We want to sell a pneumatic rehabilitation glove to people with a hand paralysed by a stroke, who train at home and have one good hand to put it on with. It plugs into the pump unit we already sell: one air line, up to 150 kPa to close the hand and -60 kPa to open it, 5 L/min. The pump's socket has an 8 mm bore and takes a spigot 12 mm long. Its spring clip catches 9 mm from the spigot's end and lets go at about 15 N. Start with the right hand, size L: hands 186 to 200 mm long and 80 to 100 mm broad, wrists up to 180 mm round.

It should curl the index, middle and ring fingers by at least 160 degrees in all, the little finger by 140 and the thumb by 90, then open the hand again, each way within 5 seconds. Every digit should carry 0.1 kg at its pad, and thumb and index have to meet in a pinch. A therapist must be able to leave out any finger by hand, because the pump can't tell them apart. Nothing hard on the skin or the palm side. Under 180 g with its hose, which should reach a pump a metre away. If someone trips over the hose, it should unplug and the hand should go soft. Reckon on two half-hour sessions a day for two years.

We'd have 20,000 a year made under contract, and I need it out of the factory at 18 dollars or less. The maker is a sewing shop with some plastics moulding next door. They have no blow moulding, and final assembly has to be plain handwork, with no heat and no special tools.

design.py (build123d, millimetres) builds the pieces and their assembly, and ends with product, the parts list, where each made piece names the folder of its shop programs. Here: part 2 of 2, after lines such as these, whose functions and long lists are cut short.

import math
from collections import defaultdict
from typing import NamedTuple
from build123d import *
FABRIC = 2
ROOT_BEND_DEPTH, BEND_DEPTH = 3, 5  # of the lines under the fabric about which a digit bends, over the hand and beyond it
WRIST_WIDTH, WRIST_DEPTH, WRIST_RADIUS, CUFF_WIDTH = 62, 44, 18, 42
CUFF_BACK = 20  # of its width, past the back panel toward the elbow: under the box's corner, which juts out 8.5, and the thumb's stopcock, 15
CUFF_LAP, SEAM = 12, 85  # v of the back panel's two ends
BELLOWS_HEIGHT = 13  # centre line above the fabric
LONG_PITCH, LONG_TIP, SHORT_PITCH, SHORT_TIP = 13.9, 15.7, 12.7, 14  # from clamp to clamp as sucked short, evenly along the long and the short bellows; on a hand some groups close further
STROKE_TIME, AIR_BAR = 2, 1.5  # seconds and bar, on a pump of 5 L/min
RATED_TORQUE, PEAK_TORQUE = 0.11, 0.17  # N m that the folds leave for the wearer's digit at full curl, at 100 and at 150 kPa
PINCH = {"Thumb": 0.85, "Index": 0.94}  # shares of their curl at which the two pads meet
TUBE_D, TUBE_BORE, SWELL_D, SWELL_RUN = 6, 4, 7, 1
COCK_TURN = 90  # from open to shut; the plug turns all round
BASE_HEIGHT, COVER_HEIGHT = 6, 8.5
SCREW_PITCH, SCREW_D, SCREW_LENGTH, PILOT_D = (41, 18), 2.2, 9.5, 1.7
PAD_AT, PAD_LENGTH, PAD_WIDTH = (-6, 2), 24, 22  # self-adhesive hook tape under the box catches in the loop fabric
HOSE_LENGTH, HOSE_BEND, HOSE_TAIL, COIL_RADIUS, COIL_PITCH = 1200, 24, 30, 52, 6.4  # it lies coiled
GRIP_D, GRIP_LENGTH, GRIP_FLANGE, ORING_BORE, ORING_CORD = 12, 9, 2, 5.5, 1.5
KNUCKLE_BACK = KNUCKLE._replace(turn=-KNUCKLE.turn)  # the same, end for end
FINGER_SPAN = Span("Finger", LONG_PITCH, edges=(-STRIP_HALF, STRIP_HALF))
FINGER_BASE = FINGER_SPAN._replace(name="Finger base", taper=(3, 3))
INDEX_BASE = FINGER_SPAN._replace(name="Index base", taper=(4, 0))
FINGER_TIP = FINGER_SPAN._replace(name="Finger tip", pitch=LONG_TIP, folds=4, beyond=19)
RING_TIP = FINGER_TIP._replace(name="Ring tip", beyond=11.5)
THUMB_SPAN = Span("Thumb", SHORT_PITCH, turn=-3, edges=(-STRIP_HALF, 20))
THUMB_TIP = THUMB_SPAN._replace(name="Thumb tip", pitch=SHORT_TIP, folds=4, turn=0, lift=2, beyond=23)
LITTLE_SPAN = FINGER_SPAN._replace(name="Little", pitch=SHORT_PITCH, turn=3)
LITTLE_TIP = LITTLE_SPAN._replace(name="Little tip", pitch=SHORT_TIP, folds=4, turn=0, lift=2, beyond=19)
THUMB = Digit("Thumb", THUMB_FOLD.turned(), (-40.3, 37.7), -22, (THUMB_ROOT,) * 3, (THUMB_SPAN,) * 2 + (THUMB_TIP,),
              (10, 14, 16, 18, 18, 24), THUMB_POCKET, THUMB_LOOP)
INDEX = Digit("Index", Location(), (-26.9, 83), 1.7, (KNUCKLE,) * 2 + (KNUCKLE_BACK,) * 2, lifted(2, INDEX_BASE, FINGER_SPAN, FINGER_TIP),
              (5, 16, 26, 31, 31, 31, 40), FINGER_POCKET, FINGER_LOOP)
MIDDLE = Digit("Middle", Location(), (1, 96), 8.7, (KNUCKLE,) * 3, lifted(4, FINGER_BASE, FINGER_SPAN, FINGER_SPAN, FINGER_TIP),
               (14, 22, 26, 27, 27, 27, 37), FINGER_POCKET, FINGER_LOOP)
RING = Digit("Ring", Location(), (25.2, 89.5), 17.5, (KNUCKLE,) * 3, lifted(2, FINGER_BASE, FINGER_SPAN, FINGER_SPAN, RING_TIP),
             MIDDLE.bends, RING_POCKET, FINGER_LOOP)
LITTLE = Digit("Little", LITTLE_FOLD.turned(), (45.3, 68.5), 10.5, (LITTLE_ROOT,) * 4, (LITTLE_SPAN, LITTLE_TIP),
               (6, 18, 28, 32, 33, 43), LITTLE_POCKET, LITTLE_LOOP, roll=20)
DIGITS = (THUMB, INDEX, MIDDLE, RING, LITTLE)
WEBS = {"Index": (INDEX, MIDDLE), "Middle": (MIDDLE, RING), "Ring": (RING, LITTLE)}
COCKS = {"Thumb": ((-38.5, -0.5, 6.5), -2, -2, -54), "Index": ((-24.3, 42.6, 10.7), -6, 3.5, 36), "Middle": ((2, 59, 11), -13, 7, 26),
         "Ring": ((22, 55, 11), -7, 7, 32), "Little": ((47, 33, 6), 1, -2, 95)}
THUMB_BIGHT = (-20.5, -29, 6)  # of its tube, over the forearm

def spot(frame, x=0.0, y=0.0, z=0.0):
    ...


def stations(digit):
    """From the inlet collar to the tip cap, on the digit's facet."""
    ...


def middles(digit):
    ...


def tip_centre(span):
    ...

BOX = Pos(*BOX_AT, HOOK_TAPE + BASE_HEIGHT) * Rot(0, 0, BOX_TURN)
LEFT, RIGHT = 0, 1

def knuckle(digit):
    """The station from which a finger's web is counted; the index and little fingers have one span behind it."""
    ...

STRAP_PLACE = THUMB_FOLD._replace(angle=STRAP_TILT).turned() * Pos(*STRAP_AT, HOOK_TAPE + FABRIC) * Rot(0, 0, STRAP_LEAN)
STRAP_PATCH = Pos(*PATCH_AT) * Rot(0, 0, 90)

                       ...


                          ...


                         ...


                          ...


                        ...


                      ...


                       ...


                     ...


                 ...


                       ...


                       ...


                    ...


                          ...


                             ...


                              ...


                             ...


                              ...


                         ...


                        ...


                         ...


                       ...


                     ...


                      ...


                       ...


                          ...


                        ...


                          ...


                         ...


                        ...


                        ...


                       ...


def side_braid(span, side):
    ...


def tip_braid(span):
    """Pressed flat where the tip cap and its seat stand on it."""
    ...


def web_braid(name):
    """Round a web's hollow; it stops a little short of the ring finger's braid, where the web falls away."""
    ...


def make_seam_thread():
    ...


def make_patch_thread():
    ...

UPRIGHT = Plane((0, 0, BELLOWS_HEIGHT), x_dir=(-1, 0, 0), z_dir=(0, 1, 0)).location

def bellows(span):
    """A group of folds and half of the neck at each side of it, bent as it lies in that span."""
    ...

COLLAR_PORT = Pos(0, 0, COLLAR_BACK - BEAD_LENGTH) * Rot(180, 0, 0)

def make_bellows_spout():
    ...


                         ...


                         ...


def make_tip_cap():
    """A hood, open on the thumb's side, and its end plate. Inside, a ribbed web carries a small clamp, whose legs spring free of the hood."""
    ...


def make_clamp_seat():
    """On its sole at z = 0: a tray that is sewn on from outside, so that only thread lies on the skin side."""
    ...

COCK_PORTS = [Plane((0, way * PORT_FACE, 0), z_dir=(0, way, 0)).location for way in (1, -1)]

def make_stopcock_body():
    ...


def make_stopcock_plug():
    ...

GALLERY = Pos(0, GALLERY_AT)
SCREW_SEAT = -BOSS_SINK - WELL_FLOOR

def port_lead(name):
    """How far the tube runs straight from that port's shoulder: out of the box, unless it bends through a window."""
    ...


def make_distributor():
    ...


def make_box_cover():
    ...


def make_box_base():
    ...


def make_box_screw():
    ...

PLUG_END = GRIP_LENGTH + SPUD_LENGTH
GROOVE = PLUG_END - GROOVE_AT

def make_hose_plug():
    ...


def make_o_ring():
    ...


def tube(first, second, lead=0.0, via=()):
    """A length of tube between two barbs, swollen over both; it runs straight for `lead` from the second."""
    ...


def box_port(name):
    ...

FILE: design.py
def cock_place(digit):
    at, heading, rise, roll = COCKS[digit.name]
    return Pos(*at) * Rot(0, 0, -heading) * Rot(rise, 0, 0) * Rot(0, roll, 0)


def collar_port(digit):
    return digit.facet * stations(digit)[0] * UPRIGHT * COLLAR_PORT


def inlet_tube(digit):
    return tube(collar_port(digit), cock_place(digit) * COCK_PORTS[0])


def branch_tube(digit):
    return tube(cock_place(digit) * COCK_PORTS[1], box_port(digit.name), port_lead(digit.name), [(Vector(THUMB_BIGHT), Vector(1, 0, 0))] * (digit is THUMB))


def hose_coil():
    """The hose's points and ways from the plug to the box: a tail, the coil at each quarter turn, and the bend up to the box."""
    out = Plane(box_port("Hose")).offset(port_lead("Hose") + HOSE_BEND / 2)
    top = out.origin + Vector(-HOSE_BEND, -HOSE_BEND)
    quarters = round((HOSE_LENGTH - HOSE_TAIL - port_lead("Hose") - 2 * HOSE_BEND) / (math.pi / 2 * COIL_RADIUS))
    coil = [Pos(top) * Pos(0, -COIL_PITCH * k / 4, -COIL_RADIUS) * Rot(0, -90 * k, 0) * Pos(0, 0, COIL_RADIUS) for k in range(quarters, -1, -1)]
    rise = COIL_PITCH / (2 * math.pi * COIL_RADIUS)
    marks = [(frame.position, (spot(frame, 1, rise) - frame.position).normalized()) for frame in coil] + [(out.origin, -out.z_dir)]
    return Plane(spot(coil[0], -HOSE_TAIL, -rise * HOSE_TAIL / 2), x_dir=(0, 1, 0), z_dir=-Plane(coil[0]).x_dir).location, marks


HOSE_END, HOSE_MARKS = hose_coil()


def make_supply_hose():
    return tube(HOSE_END * Rot(180, 0, 0), box_port("Hose"), port_lead("Hose"), HOSE_MARKS)



WORN = Pos(0, 0, GRIP_D / 2 - HOSE_END.position.Y) * Plane.XZ.location

if __name__ == "__main__":
    places, bodies = defaultdict(list), {"hand": []}
    joins, joints, springs, slings, drives, tools, flows = [], [], [], [], [], [], []

    def put(piece, place=Location(), body="hand"):
        places[piece].append(WORN * place)
        bodies.setdefault(body, []).append(f"{piece}-{len(places[piece])}")
        return bodies[body][-1]

    def copies(name, piece):
        return [place * piece for place in places[name]]

    def point(place, x=0.0, y=0.0, z=0.0):
        return [round(c, 3) for c in spot(WORN * place, x, y, z)]

    def way(place, x=0.0, y=0.0, z=0.0):
        return [round(c, 5) for c in spot(WORN * place, x, y, z) - spot(WORN * place)]

    def fit(copy, place, x=0.0, y=0.0, z=0.0, travel=20):
        return {"put": [copy], "from": way(place, x, y, z), "travel": travel}

    def cloth(piece, place, pair):
        """Stretch fabric that follows two links."""
        copy = put(piece, place, pair[0])
        slings.append([copy, *pair])
        return copy

    # Glove body
    flat, BLACK_STRIPS = Location(), ("Thumb root strip", "Little black strip")
    back, knuckles, seam = put("Back panel"), put("Knuckle panel"), put("Seam thread", Pos(0, SEAM))
    cuff, strap = put("Cuff", Pos(0, 0, -FABRIC)), put("Palm strap", STRAP_PLACE)
    strap_patch = put("Hook patch", STRAP_PLACE * STRAP_PATCH * Pos(0, 0, -FABRIC))
    cuff_patch = put("Hook patch", Pos(0, CUFF_WIDTH / 2 - CUFF_BACK, -FABRIC - WRIST_DEPTH))
    patch_thread = put("Patch thread", STRAP_PLACE * STRAP_PATCH)
    joins += [[a, b, "sew"] for a, b in ((knuckles, back), (seam, back), (seam, knuckles), (back, cuff), (strap, back), (strap_patch, strap), (patch_thread, strap), (cuff_patch, cuff))]
    panels = {"back panel": [{"put": [back]}], "finger panel": [{"put": [knuckles]}], "thumb panel": []}
    tacks, edges, stalls, actuators, links, fabric, spouts = [], [], [], [], {}, {}, {}

    # Digits
    for digit in DIGITS:
        last = len(digit.spans)
        owners = links[digit.name] = ["hand"] + [f"{digit.name.lower()} link {k + 1}" for k in range(last)]
        feet, spans = ([digit.facet * frame for frame in frames(digit)] for frames in (stations, middles))
        seats = [put("Clamp seat", foot, owner) for foot, owner in zip(feet, owners)]
        clamps = [put(kind, foot * UPRIGHT, owner) for kind, foot, owner in zip(["Inlet collar", *["Finger clamp"] * (last - 1), "Tip cap"], feet, owners)]
        lengths = [put(f"{'Long' if digit.root[0].pitch == LONG_PITCH else 'Short'} bellows spout", feet[0] * UPRIGHT)]
        strips = fabric[digit.name] = [knuckles if digit.inlet[1] > SEAM else back]
        spouts[digit.name] = lengths[0]
        for k, (span, middle, angle) in enumerate(zip(digit.spans, spans, digit.bends)):
            name, pair, depth = f"{digit.name.lower()} {k + 1}", owners[k:k + 2], ROOT_BEND_DEPTH if k < len(digit.root) else BEND_DEPTH
            piece = "Little black strip" if digit is LITTLE and k == 0 else span.name if span.beyond else f"{span.name} strip"
            strips.append(put(piece, middle * Rot(0, 0, 180 * (span == KNUCKLE_BACK)), pair[1]))
            joins.append([strips[-1], strips[-2], "sew"])  # a seam only where black meets blue; elsewhere the cloth runs on unbroken
            panel = panels["back panel" if piece in BLACK_STRIPS else "thumb panel" if digit is THUMB else "finger panel"]
            panel.append(fit(strips[-1], middle, z=1) if panel else {"put": strips[-1:]})
            if k >= len(digit.root):
                for braid_name in [f"{span.name} braid"] if span.beyond else [f"{span.name} left braid", f"{span.name} right braid"]:
                    edge = put(braid_name, middle, pair[1]) if digit is THUMB and k == len(digit.root) else cloth(braid_name, middle, pair)
                    joins.append([edge, strips[-1], "sew"])
                    edges.append(fit(edge, middle, z=1))
            lengths.append(put(f"{digit.name} bellows {k + 1}", middle * UPRIGHT, pair[1]))
            springs.append({"copy": lengths[-1], "from": [pair[0], point(feet[k] * UPRIGHT)], "to": [pair[1], point(feet[k + 1] * UPRIGHT)]})
            joints.append({"name": name, "type": "hinge", "on": pair[0], "moves": pair[1], "at": point(middle, z=-FABRIC - depth),
                           "axis": way(middle * Rot(0, -digit.roll, 0), x=-1), "range": [0, angle], "flexes": strips[-1]})
            # A digit's groups of folds share one pressure and can't be moved singly
            drives.append({"joint": name, "by": lengths[-2:], "rated": RATED_TORQUE, "peak": PEAK_TORQUE, "speed": angle / STROKE_TIME})
        joins += [[seat, strip, "sew"] for k, seat in enumerate(seats) for strip in strips[k:k + 2]]
        joins += [[holder, part, "snap"] for k, holder in enumerate(clamps) for part in (seats[k], *lengths[k:k + 2 if k else 1])]
        tacks += [fit(seat, foot, z=1) for seat, foot in zip(seats, feet)]

        pad = spans[-1] * tip_centre(digit.spans[-1]) * Pos(0, 0, -FABRIC)
        for stall, place, k in ((digit.pocket, pad, last - 1), (digit.loop, spans[-2] * Pos(sum(digit.spans[-2].edges) / 2, 0, -FABRIC), last - 2)):
            jersey = cloth(stall.name, place * Rot(0, 180, 0), owners[k:k + 2])
            joins.append([jersey, strips[k + 1], "sew"])
            stalls.append(fit(jersey, place, z=-1))
        tools.append({"on": seats[-1], "at": point(pad), "payload_kg": 0.1})
        actuators += [{"group": digit.name, "steps": [{"put": lengths}]}, fit(f"@{digit.name}", digit.facet, z=1, travel=30),
                      *[fit(holder, foot, z=1, travel=25) for holder, foot in zip(clamps, feet)]]

    # Webs, each fast to the fingers on both its sides
    for name, pair in WEBS.items():
        for row, part in enumerate(("gusset", "web"), 2):
            held = [links[digit.name][knuckle(digit) + row] for digit in pair]
            web = cloth(f"{name} {part}", flat, held)
            joins += [[web, fabric[digit.name][knuckle(digit) + row], "sew"] for digit in pair]
            panels["finger panel"].append(fit(web, flat, z=1))
        edge = cloth(f"{name} web braid", pair[RIGHT].facet, held)
        joins.append([edge, web, "sew"])
        edges.append(fit(edge, pair[RIGHT].facet, z=1))

    # The seats are tacked on while the panels lie flat, with nothing under them; everything after the sewing goes on from the back of the hand.
    order = [*[{"group": name, "steps": steps} for name, steps in panels.items()], {"put": ["@back panel"]}, fit("@finger panel", flat, z=1), fit("@thumb panel", THUMB.facet, z=1),
             fit(seam, flat, z=1), *tacks, *stalls, *edges, fit(cuff_patch, flat, z=-1), fit(cuff, flat, y=-1, travel=40),
             {"group": "strap", "steps": [{"put": [strap]}, fit(strap_patch, STRAP_PLACE, z=-1, travel=5), fit(patch_thread, STRAP_PLACE, z=1)]},
             fit("@strap", STRAP_PLACE, y=1, travel=120), *actuators]

    # Air line. The glove has no electrics: the pump unit, a cabinet of its own, sends 150 kPa or -60 kPa at 5 L/min down the one hose.
    base, cover, distributor = put("Box base", BOX), put("Box cover", BOX), put("Distributor", BOX * GALLERY)
    screws = [put("Box screw", BOX * at * Pos(0, 0, SCREW_SEAT) * Rot(180, 0, 0)) for at in GridLocations(*SCREW_PITCH, 2, 2).local_locations]
    pad = put("Box pad", BOX * Pos(*PAD_AT, -BASE_HEIGHT))
    hose, plug, ring = put("Supply hose"), put("Hose plug", HOSE_END), put("O-ring", HOSE_END * Pos(0, 0, GROOVE))
    joins.append([pad, base, "glue"])
    joins += [[hose, distributor, "press"], [hose, plug, "press"]]  # every tube is stretched over a barb at each end
    steps = [{"put": [distributor]}, fit(hose, box_port("Hose"), z=1), fit(plug, HOSE_END, z=1), fit(ring, HOSE_END, z=1)]
    later = []
    for digit in DIGITS:
        place, name = cock_place(digit), f"{digit.name.lower()} stopcock"
        barrel, handle = put("Stopcock body", place), put("Stopcock plug", place, f"{name} plug")
        inlet, branch = put(f"{digit.name} inlet tube"), put(f"{digit.name} branch tube")
        joins += [[inlet, spouts[digit.name], "press"], [inlet, barrel, "press"], [branch, barrel, "press"], [branch, distributor, "press"]]
        joints.append({"name": name, "type": "hinge", "on": "hand", "moves": f"{name} plug", "at": point(place), "axis": way(place, z=1), "holds_by": [handle, barrel]})
        steps += [fit(branch, box_port(digit.name), z=1), {"put": [barrel, handle], "from": way(place, y=1), "travel": 20}]
        later.append(fit(inlet, collar_port(digit), z=1))
        flows.append({"of": "air", "bar": AIR_BAR, "in": point(HOSE_END, z=PLUG_END - 2), "out": point(digit.facet * stations(digit)[-1], z=BELLOWS_HEIGHT),
                      "open": {name: 0}, "shut": {name: COCK_TURN}, "bore": 2})
    steps += [fit(base, BOX, z=-1), fit(cover, BOX, z=1), {"put": screws, "from": way(BOX, z=-1), "travel": 15}, fit(pad, BOX, z=-1)]
    order += [{"group": "air line", "steps": steps}, fit("@air line", flat, z=1, travel=40), *later]

    assembly = Compound(children=[
        *copies("Back panel", make_back_panel()),  # Back panel
        *copies("Knuckle panel", make_knuckle_panel()),  # Knuckle panel
        *copies("Index gusset", make_index_gusset()),  # Index gusset
        *copies("Middle gusset", make_middle_gusset()),  # Middle gusset
        *copies("Ring gusset", make_ring_gusset()),  # Ring gusset
        *copies("Index web", make_index_web()),  # Index web
        *copies("Middle web", make_middle_web()),  # Middle web
        *copies("Ring web", make_ring_web()),  # Ring web
        *copies("Cuff", make_cuff()),  # Cuff
        *copies("Palm strap", make_palm_strap()),  # Palm strap
        *copies("Hook patch", make_hook_patch()),  # Hook patch
        *copies("Knuckle strip", make_knuckle_strip()),  # Knuckle strip
        *copies("Thumb root strip", make_thumb_root_strip()),  # Thumb root strip
        *copies("Little root strip", make_little_root_strip()),  # Little root strip
        *copies("Little black strip", make_little_root_strip()),  # Little black strip
        *copies("Index base strip", make_index_base_strip()),  # Index base strip
        *copies("Finger base strip", make_finger_base_strip()),  # Finger base strip
        *copies("Finger strip", make_finger_strip()),  # Finger strip
        *copies("Thumb strip", make_thumb_strip()),  # Thumb strip
        *copies("Little strip", make_little_strip()),  # Little strip
        *copies("Finger tip", make_finger_tip()),  # Finger tip
        *copies("Ring tip", make_ring_tip()),  # Ring tip
        *copies("Thumb tip", make_thumb_tip()),  # Thumb tip
        *copies("Little tip", make_little_tip()),  # Little tip
        *copies("Finger pocket", make_finger_pocket()),  # Finger pocket
        *copies("Ring pocket", make_ring_pocket()),  # Ring pocket
        *copies("Little pocket", make_little_pocket()),  # Little pocket
        *copies("Thumb pocket", make_thumb_pocket()),  # Thumb pocket
        *copies("Finger loop", make_finger_loop()),  # Finger loop
        *copies("Little loop", make_little_loop()),  # Little loop
        *copies("Thumb loop", make_thumb_loop()),  # Thumb loop
        *copies("Seam thread", make_seam_thread()),  # Seam thread
        *copies("Patch thread", make_patch_thread()),  # Patch thread
        *copies("Index base left braid", side_braid(INDEX_BASE, LEFT)),  # Index base left braid
        *copies("Index base right braid", side_braid(INDEX_BASE, RIGHT)),  # Index base right braid
        *copies("Finger base left braid", side_braid(FINGER_BASE, LEFT)),  # Finger base left braid
        *copies("Finger base right braid", side_braid(FINGER_BASE, RIGHT)),  # Finger base right braid
        *copies("Finger left braid", side_braid(FINGER_SPAN, LEFT)),  # Finger left braid
        *copies("Finger right braid", side_braid(FINGER_SPAN, RIGHT)),  # Finger right braid
        *copies("Thumb left braid", side_braid(THUMB_SPAN, LEFT)),  # Thumb left braid
        *copies("Thumb right braid", side_braid(THUMB_SPAN, RIGHT)),  # Thumb right braid
        *copies("Little left braid", side_braid(LITTLE_SPAN, LEFT)),  # Little left braid
        *copies("Little right braid", side_braid(LITTLE_SPAN, RIGHT)),  # Little right braid
        *copies("Finger tip braid", tip_braid(FINGER_TIP)),  # Finger tip braid
        *copies("Ring tip braid", tip_braid(RING_TIP)),  # Ring tip braid
        *copies("Thumb tip braid", tip_braid(THUMB_TIP)),  # Thumb tip braid
        *copies("Little tip braid", tip_braid(LITTLE_TIP)),  # Little tip braid
        *copies("Index web braid", web_braid("Index")),  # Index web braid
        *copies("Middle web braid", web_braid("Middle")),  # Middle web braid
        *copies("Ring web braid", web_braid("Ring")),  # Ring web braid
        *copies("Long bellows spout", make_bellows_spout()),  # Long bellows spout
        *copies("Short bellows spout", make_bellows_spout()),  # Short bellows spout
        *copies("Thumb bellows 1", bellows(THUMB.spans[0])),  # Thumb bellows 1
        *copies("Thumb bellows 2", bellows(THUMB.spans[1])),  # Thumb bellows 2
        *copies("Thumb bellows 3", bellows(THUMB.spans[2])),  # Thumb bellows 3
        *copies("Thumb bellows 4", bellows(THUMB.spans[3])),  # Thumb bellows 4
        *copies("Thumb bellows 5", bellows(THUMB.spans[4])),  # Thumb bellows 5
        *copies("Thumb bellows 6", bellows(THUMB.spans[5])),  # Thumb bellows 6
        *copies("Index bellows 1", bellows(INDEX.spans[0])),  # Index bellows 1
        *copies("Index bellows 2", bellows(INDEX.spans[1])),  # Index bellows 2
        *copies("Index bellows 3", bellows(INDEX.spans[2])),  # Index bellows 3
        *copies("Index bellows 4", bellows(INDEX.spans[3])),  # Index bellows 4
        *copies("Index bellows 5", bellows(INDEX.spans[4])),  # Index bellows 5
        *copies("Index bellows 6", bellows(INDEX.spans[5])),  # Index bellows 6
        *copies("Index bellows 7", bellows(INDEX.spans[6])),  # Index bellows 7
        *copies("Middle bellows 1", bellows(MIDDLE.spans[0])),  # Middle bellows 1
        *copies("Middle bellows 2", bellows(MIDDLE.spans[1])),  # Middle bellows 2
        *copies("Middle bellows 3", bellows(MIDDLE.spans[2])),  # Middle bellows 3
        *copies("Middle bellows 4", bellows(MIDDLE.spans[3])),  # Middle bellows 4
        *copies("Middle bellows 5", bellows(MIDDLE.spans[4])),  # Middle bellows 5
        *copies("Middle bellows 6", bellows(MIDDLE.spans[5])),  # Middle bellows 6
        *copies("Middle bellows 7", bellows(MIDDLE.spans[6])),  # Middle bellows 7
        *copies("Ring bellows 1", bellows(RING.spans[0])),  # Ring bellows 1
        *copies("Ring bellows 2", bellows(RING.spans[1])),  # Ring bellows 2
        *copies("Ring bellows 3", bellows(RING.spans[2])),  # Ring bellows 3
        *copies("Ring bellows 4", bellows(RING.spans[3])),  # Ring bellows 4
        *copies("Ring bellows 5", bellows(RING.spans[4])),  # Ring bellows 5
        *copies("Ring bellows 6", bellows(RING.spans[5])),  # Ring bellows 6
        *copies("Ring bellows 7", bellows(RING.spans[6])),  # Ring bellows 7
        *copies("Little bellows 1", bellows(LITTLE.spans[0])),  # Little bellows 1
        *copies("Little bellows 2", bellows(LITTLE.spans[1])),  # Little bellows 2
        *copies("Little bellows 3", bellows(LITTLE.spans[2])),  # Little bellows 3
        *copies("Little bellows 4", bellows(LITTLE.spans[3])),  # Little bellows 4
        *copies("Little bellows 5", bellows(LITTLE.spans[4])),  # Little bellows 5
        *copies("Little bellows 6", bellows(LITTLE.spans[5])),  # Little bellows 6
        *copies("Clamp seat", make_clamp_seat()),  # Clamp seat
        *copies("Inlet collar", make_inlet_collar()),  # Inlet collar
        *copies("Finger clamp", make_finger_clamp()),  # Finger clamp
        *copies("Tip cap", make_tip_cap()),  # Tip cap
        *copies("Stopcock body", make_stopcock_body()),  # Stopcock body
        *copies("Stopcock plug", make_stopcock_plug()),  # Stopcock plug
        *copies("Box base", make_box_base()),  # Box base
        *copies("Box cover", make_box_cover()),  # Box cover
        *copies("Box pad", make_box_pad()),  # Box pad
        *copies("Box screw", make_box_screw()),  # Box screw
        *copies("Distributor", make_distributor()),  # Distributor
        *copies("Thumb inlet tube", inlet_tube(THUMB)),  # Thumb inlet tube
        *copies("Index inlet tube", inlet_tube(INDEX)),  # Index inlet tube
        *copies("Middle inlet tube", inlet_tube(MIDDLE)),  # Middle inlet tube
        *copies("Ring inlet tube", inlet_tube(RING)),  # Ring inlet tube
        *copies("Little inlet tube", inlet_tube(LITTLE)),  # Little inlet tube
        *copies("Thumb branch tube", branch_tube(THUMB)),  # Thumb branch tube
        *copies("Index branch tube", branch_tube(INDEX)),  # Index branch tube
        *copies("Middle branch tube", branch_tube(MIDDLE)),  # Middle branch tube
        *copies("Ring branch tube", branch_tube(RING)),  # Ring branch tube
        *copies("Little branch tube", branch_tube(LITTLE)),  # Little branch tube
        *copies("Supply hose", make_supply_hose()),  # Supply hose
        *copies("Hose plug", make_hose_plug()),  # Hose plug
        *copies("O-ring", make_o_ring()),  # O-ring
    ])

    BLUE_FABRIC, BLACK_FABRIC, BLACK, WHITE, BLUE = "#1c48c8 fabric", "#17171b fabric", "#1b1c1f plastic", "#f0f0ee plastic", "#3068cc plastic"

    def made(names, material, finish, **more):
        return {name: {"folder": name.lower().replace(" ", "_"), "material": material, "finish": finish, **more} for name in names}

    def named(*ends):
        return [name for name in places if name.endswith(ends)]

    def curl(shares):
        return {f"{digit.name.lower()} {k + 1}": round(shares[digit.name] * angle, 1) for digit in DIGITS if digit.name in shares for k, angle in enumerate(digit.bends)}

    def cocks(angle):
        return {f"{digit.name.lower()} stopcock": angle for digit in DIGITS if digit.name not in PINCH}

    GRASP = {digit.name: PINCH.get(digit.name, 0.9) for digit in DIGITS}
    BELLOWS = {name: 19 if name.startswith(("Short", "Thumb", "Little")) else 22 for name in places if "bellows" in name}

    product = {
        "name": "Pneumatic hand rehabilitation glove",
        "yearly": 20000,
        "pieces": {
            **made(["Back panel", "Cuff", "Hook patch", "Box pad"], "fabric", BLACK_FABRIC),
            **made(["Palm strap", "Knuckle panel", *named("pocket", "loop", "gusset", "web", "strip", "tip")], "fabric", BLUE_FABRIC),
            **made(["Thumb root strip"], "fabric", BLACK_FABRIC),
            **made(["Little black strip"], "fabric", BLACK_FABRIC, folder="little_root_strip"),
            **made(["Clamp seat", "Inlet collar", "Finger clamp", "Tip cap", "Distributor"], "PP", BLACK),
            **made(["Hose plug"], "acetal (POM)", WHITE),
            **made(["Box base", "Box cover"], "ABS", BLUE),
            **{name: {"bought": f"one-piece TPE bellows actuator for glove fingers, 15.5 mm, {count} folds, 2 bar", "material": "TPE", "finish": BLACK, "flexible": True}
               for name, count in BELLOWS.items()},
            **{name: {"bought": "elastic braid 6 mm, by the metre", "material": "fabric", "finish": BLACK_FABRIC} for name in named("braid")},
            **{name: {"bought": f"polyester sewing {name.lower()}", "material": "fabric", "finish": "#14308c fabric"} for name in named("thread")},
            **{name: {"bought": f"soft polyurethane air hose 4 x 6, 85 Shore A, cut to length as {name.lower()}", "material": "TPU", "finish": "black rubber", "tube": TUBE_D} for name in named("tube", "hose")},
            **{name: {"bought": "vented two-way air stopcock valve for 4 mm tube, 2 bar", "material": "PP", "finish": WHITE} for name in ("Stopcock body", "Stopcock plug")},
            "Box screw": {"bought": f"TAPPING {SCREW_D}x{SCREW_LENGTH}"},
            "O-ring": {"bought": "ORING 5.5x1.5"},
        },
        "bodies": bodies,
        "joins": joins,
        "joints": joints,
        "springs": springs,
        "slings": slings,
        "drives": drives,
        "tools": tools,
        "order": order,
        "show": [{"move": curl(GRASP), "seconds": 1.8}, {"move": curl(dict.fromkeys(GRASP, 0)), "seconds": 1.8}, {"move": cocks(COCK_TURN), "seconds": 0.4},
                 {"move": curl(PINCH), "seconds": 1.8}, {"move": curl(dict.fromkeys(PINCH, 0)), "seconds": 1.8}, {"move": cocks(0), "seconds": 0.4}],
        "stands": False,  # it is worn
        "spec": {"grams": 162,
                 "flows": flows,
                 "loads": [{"in": f"{name}-1", "bar": AIR_BAR} for name in (*BELLOWS, "Distributor", "Supply hose")]},
    }
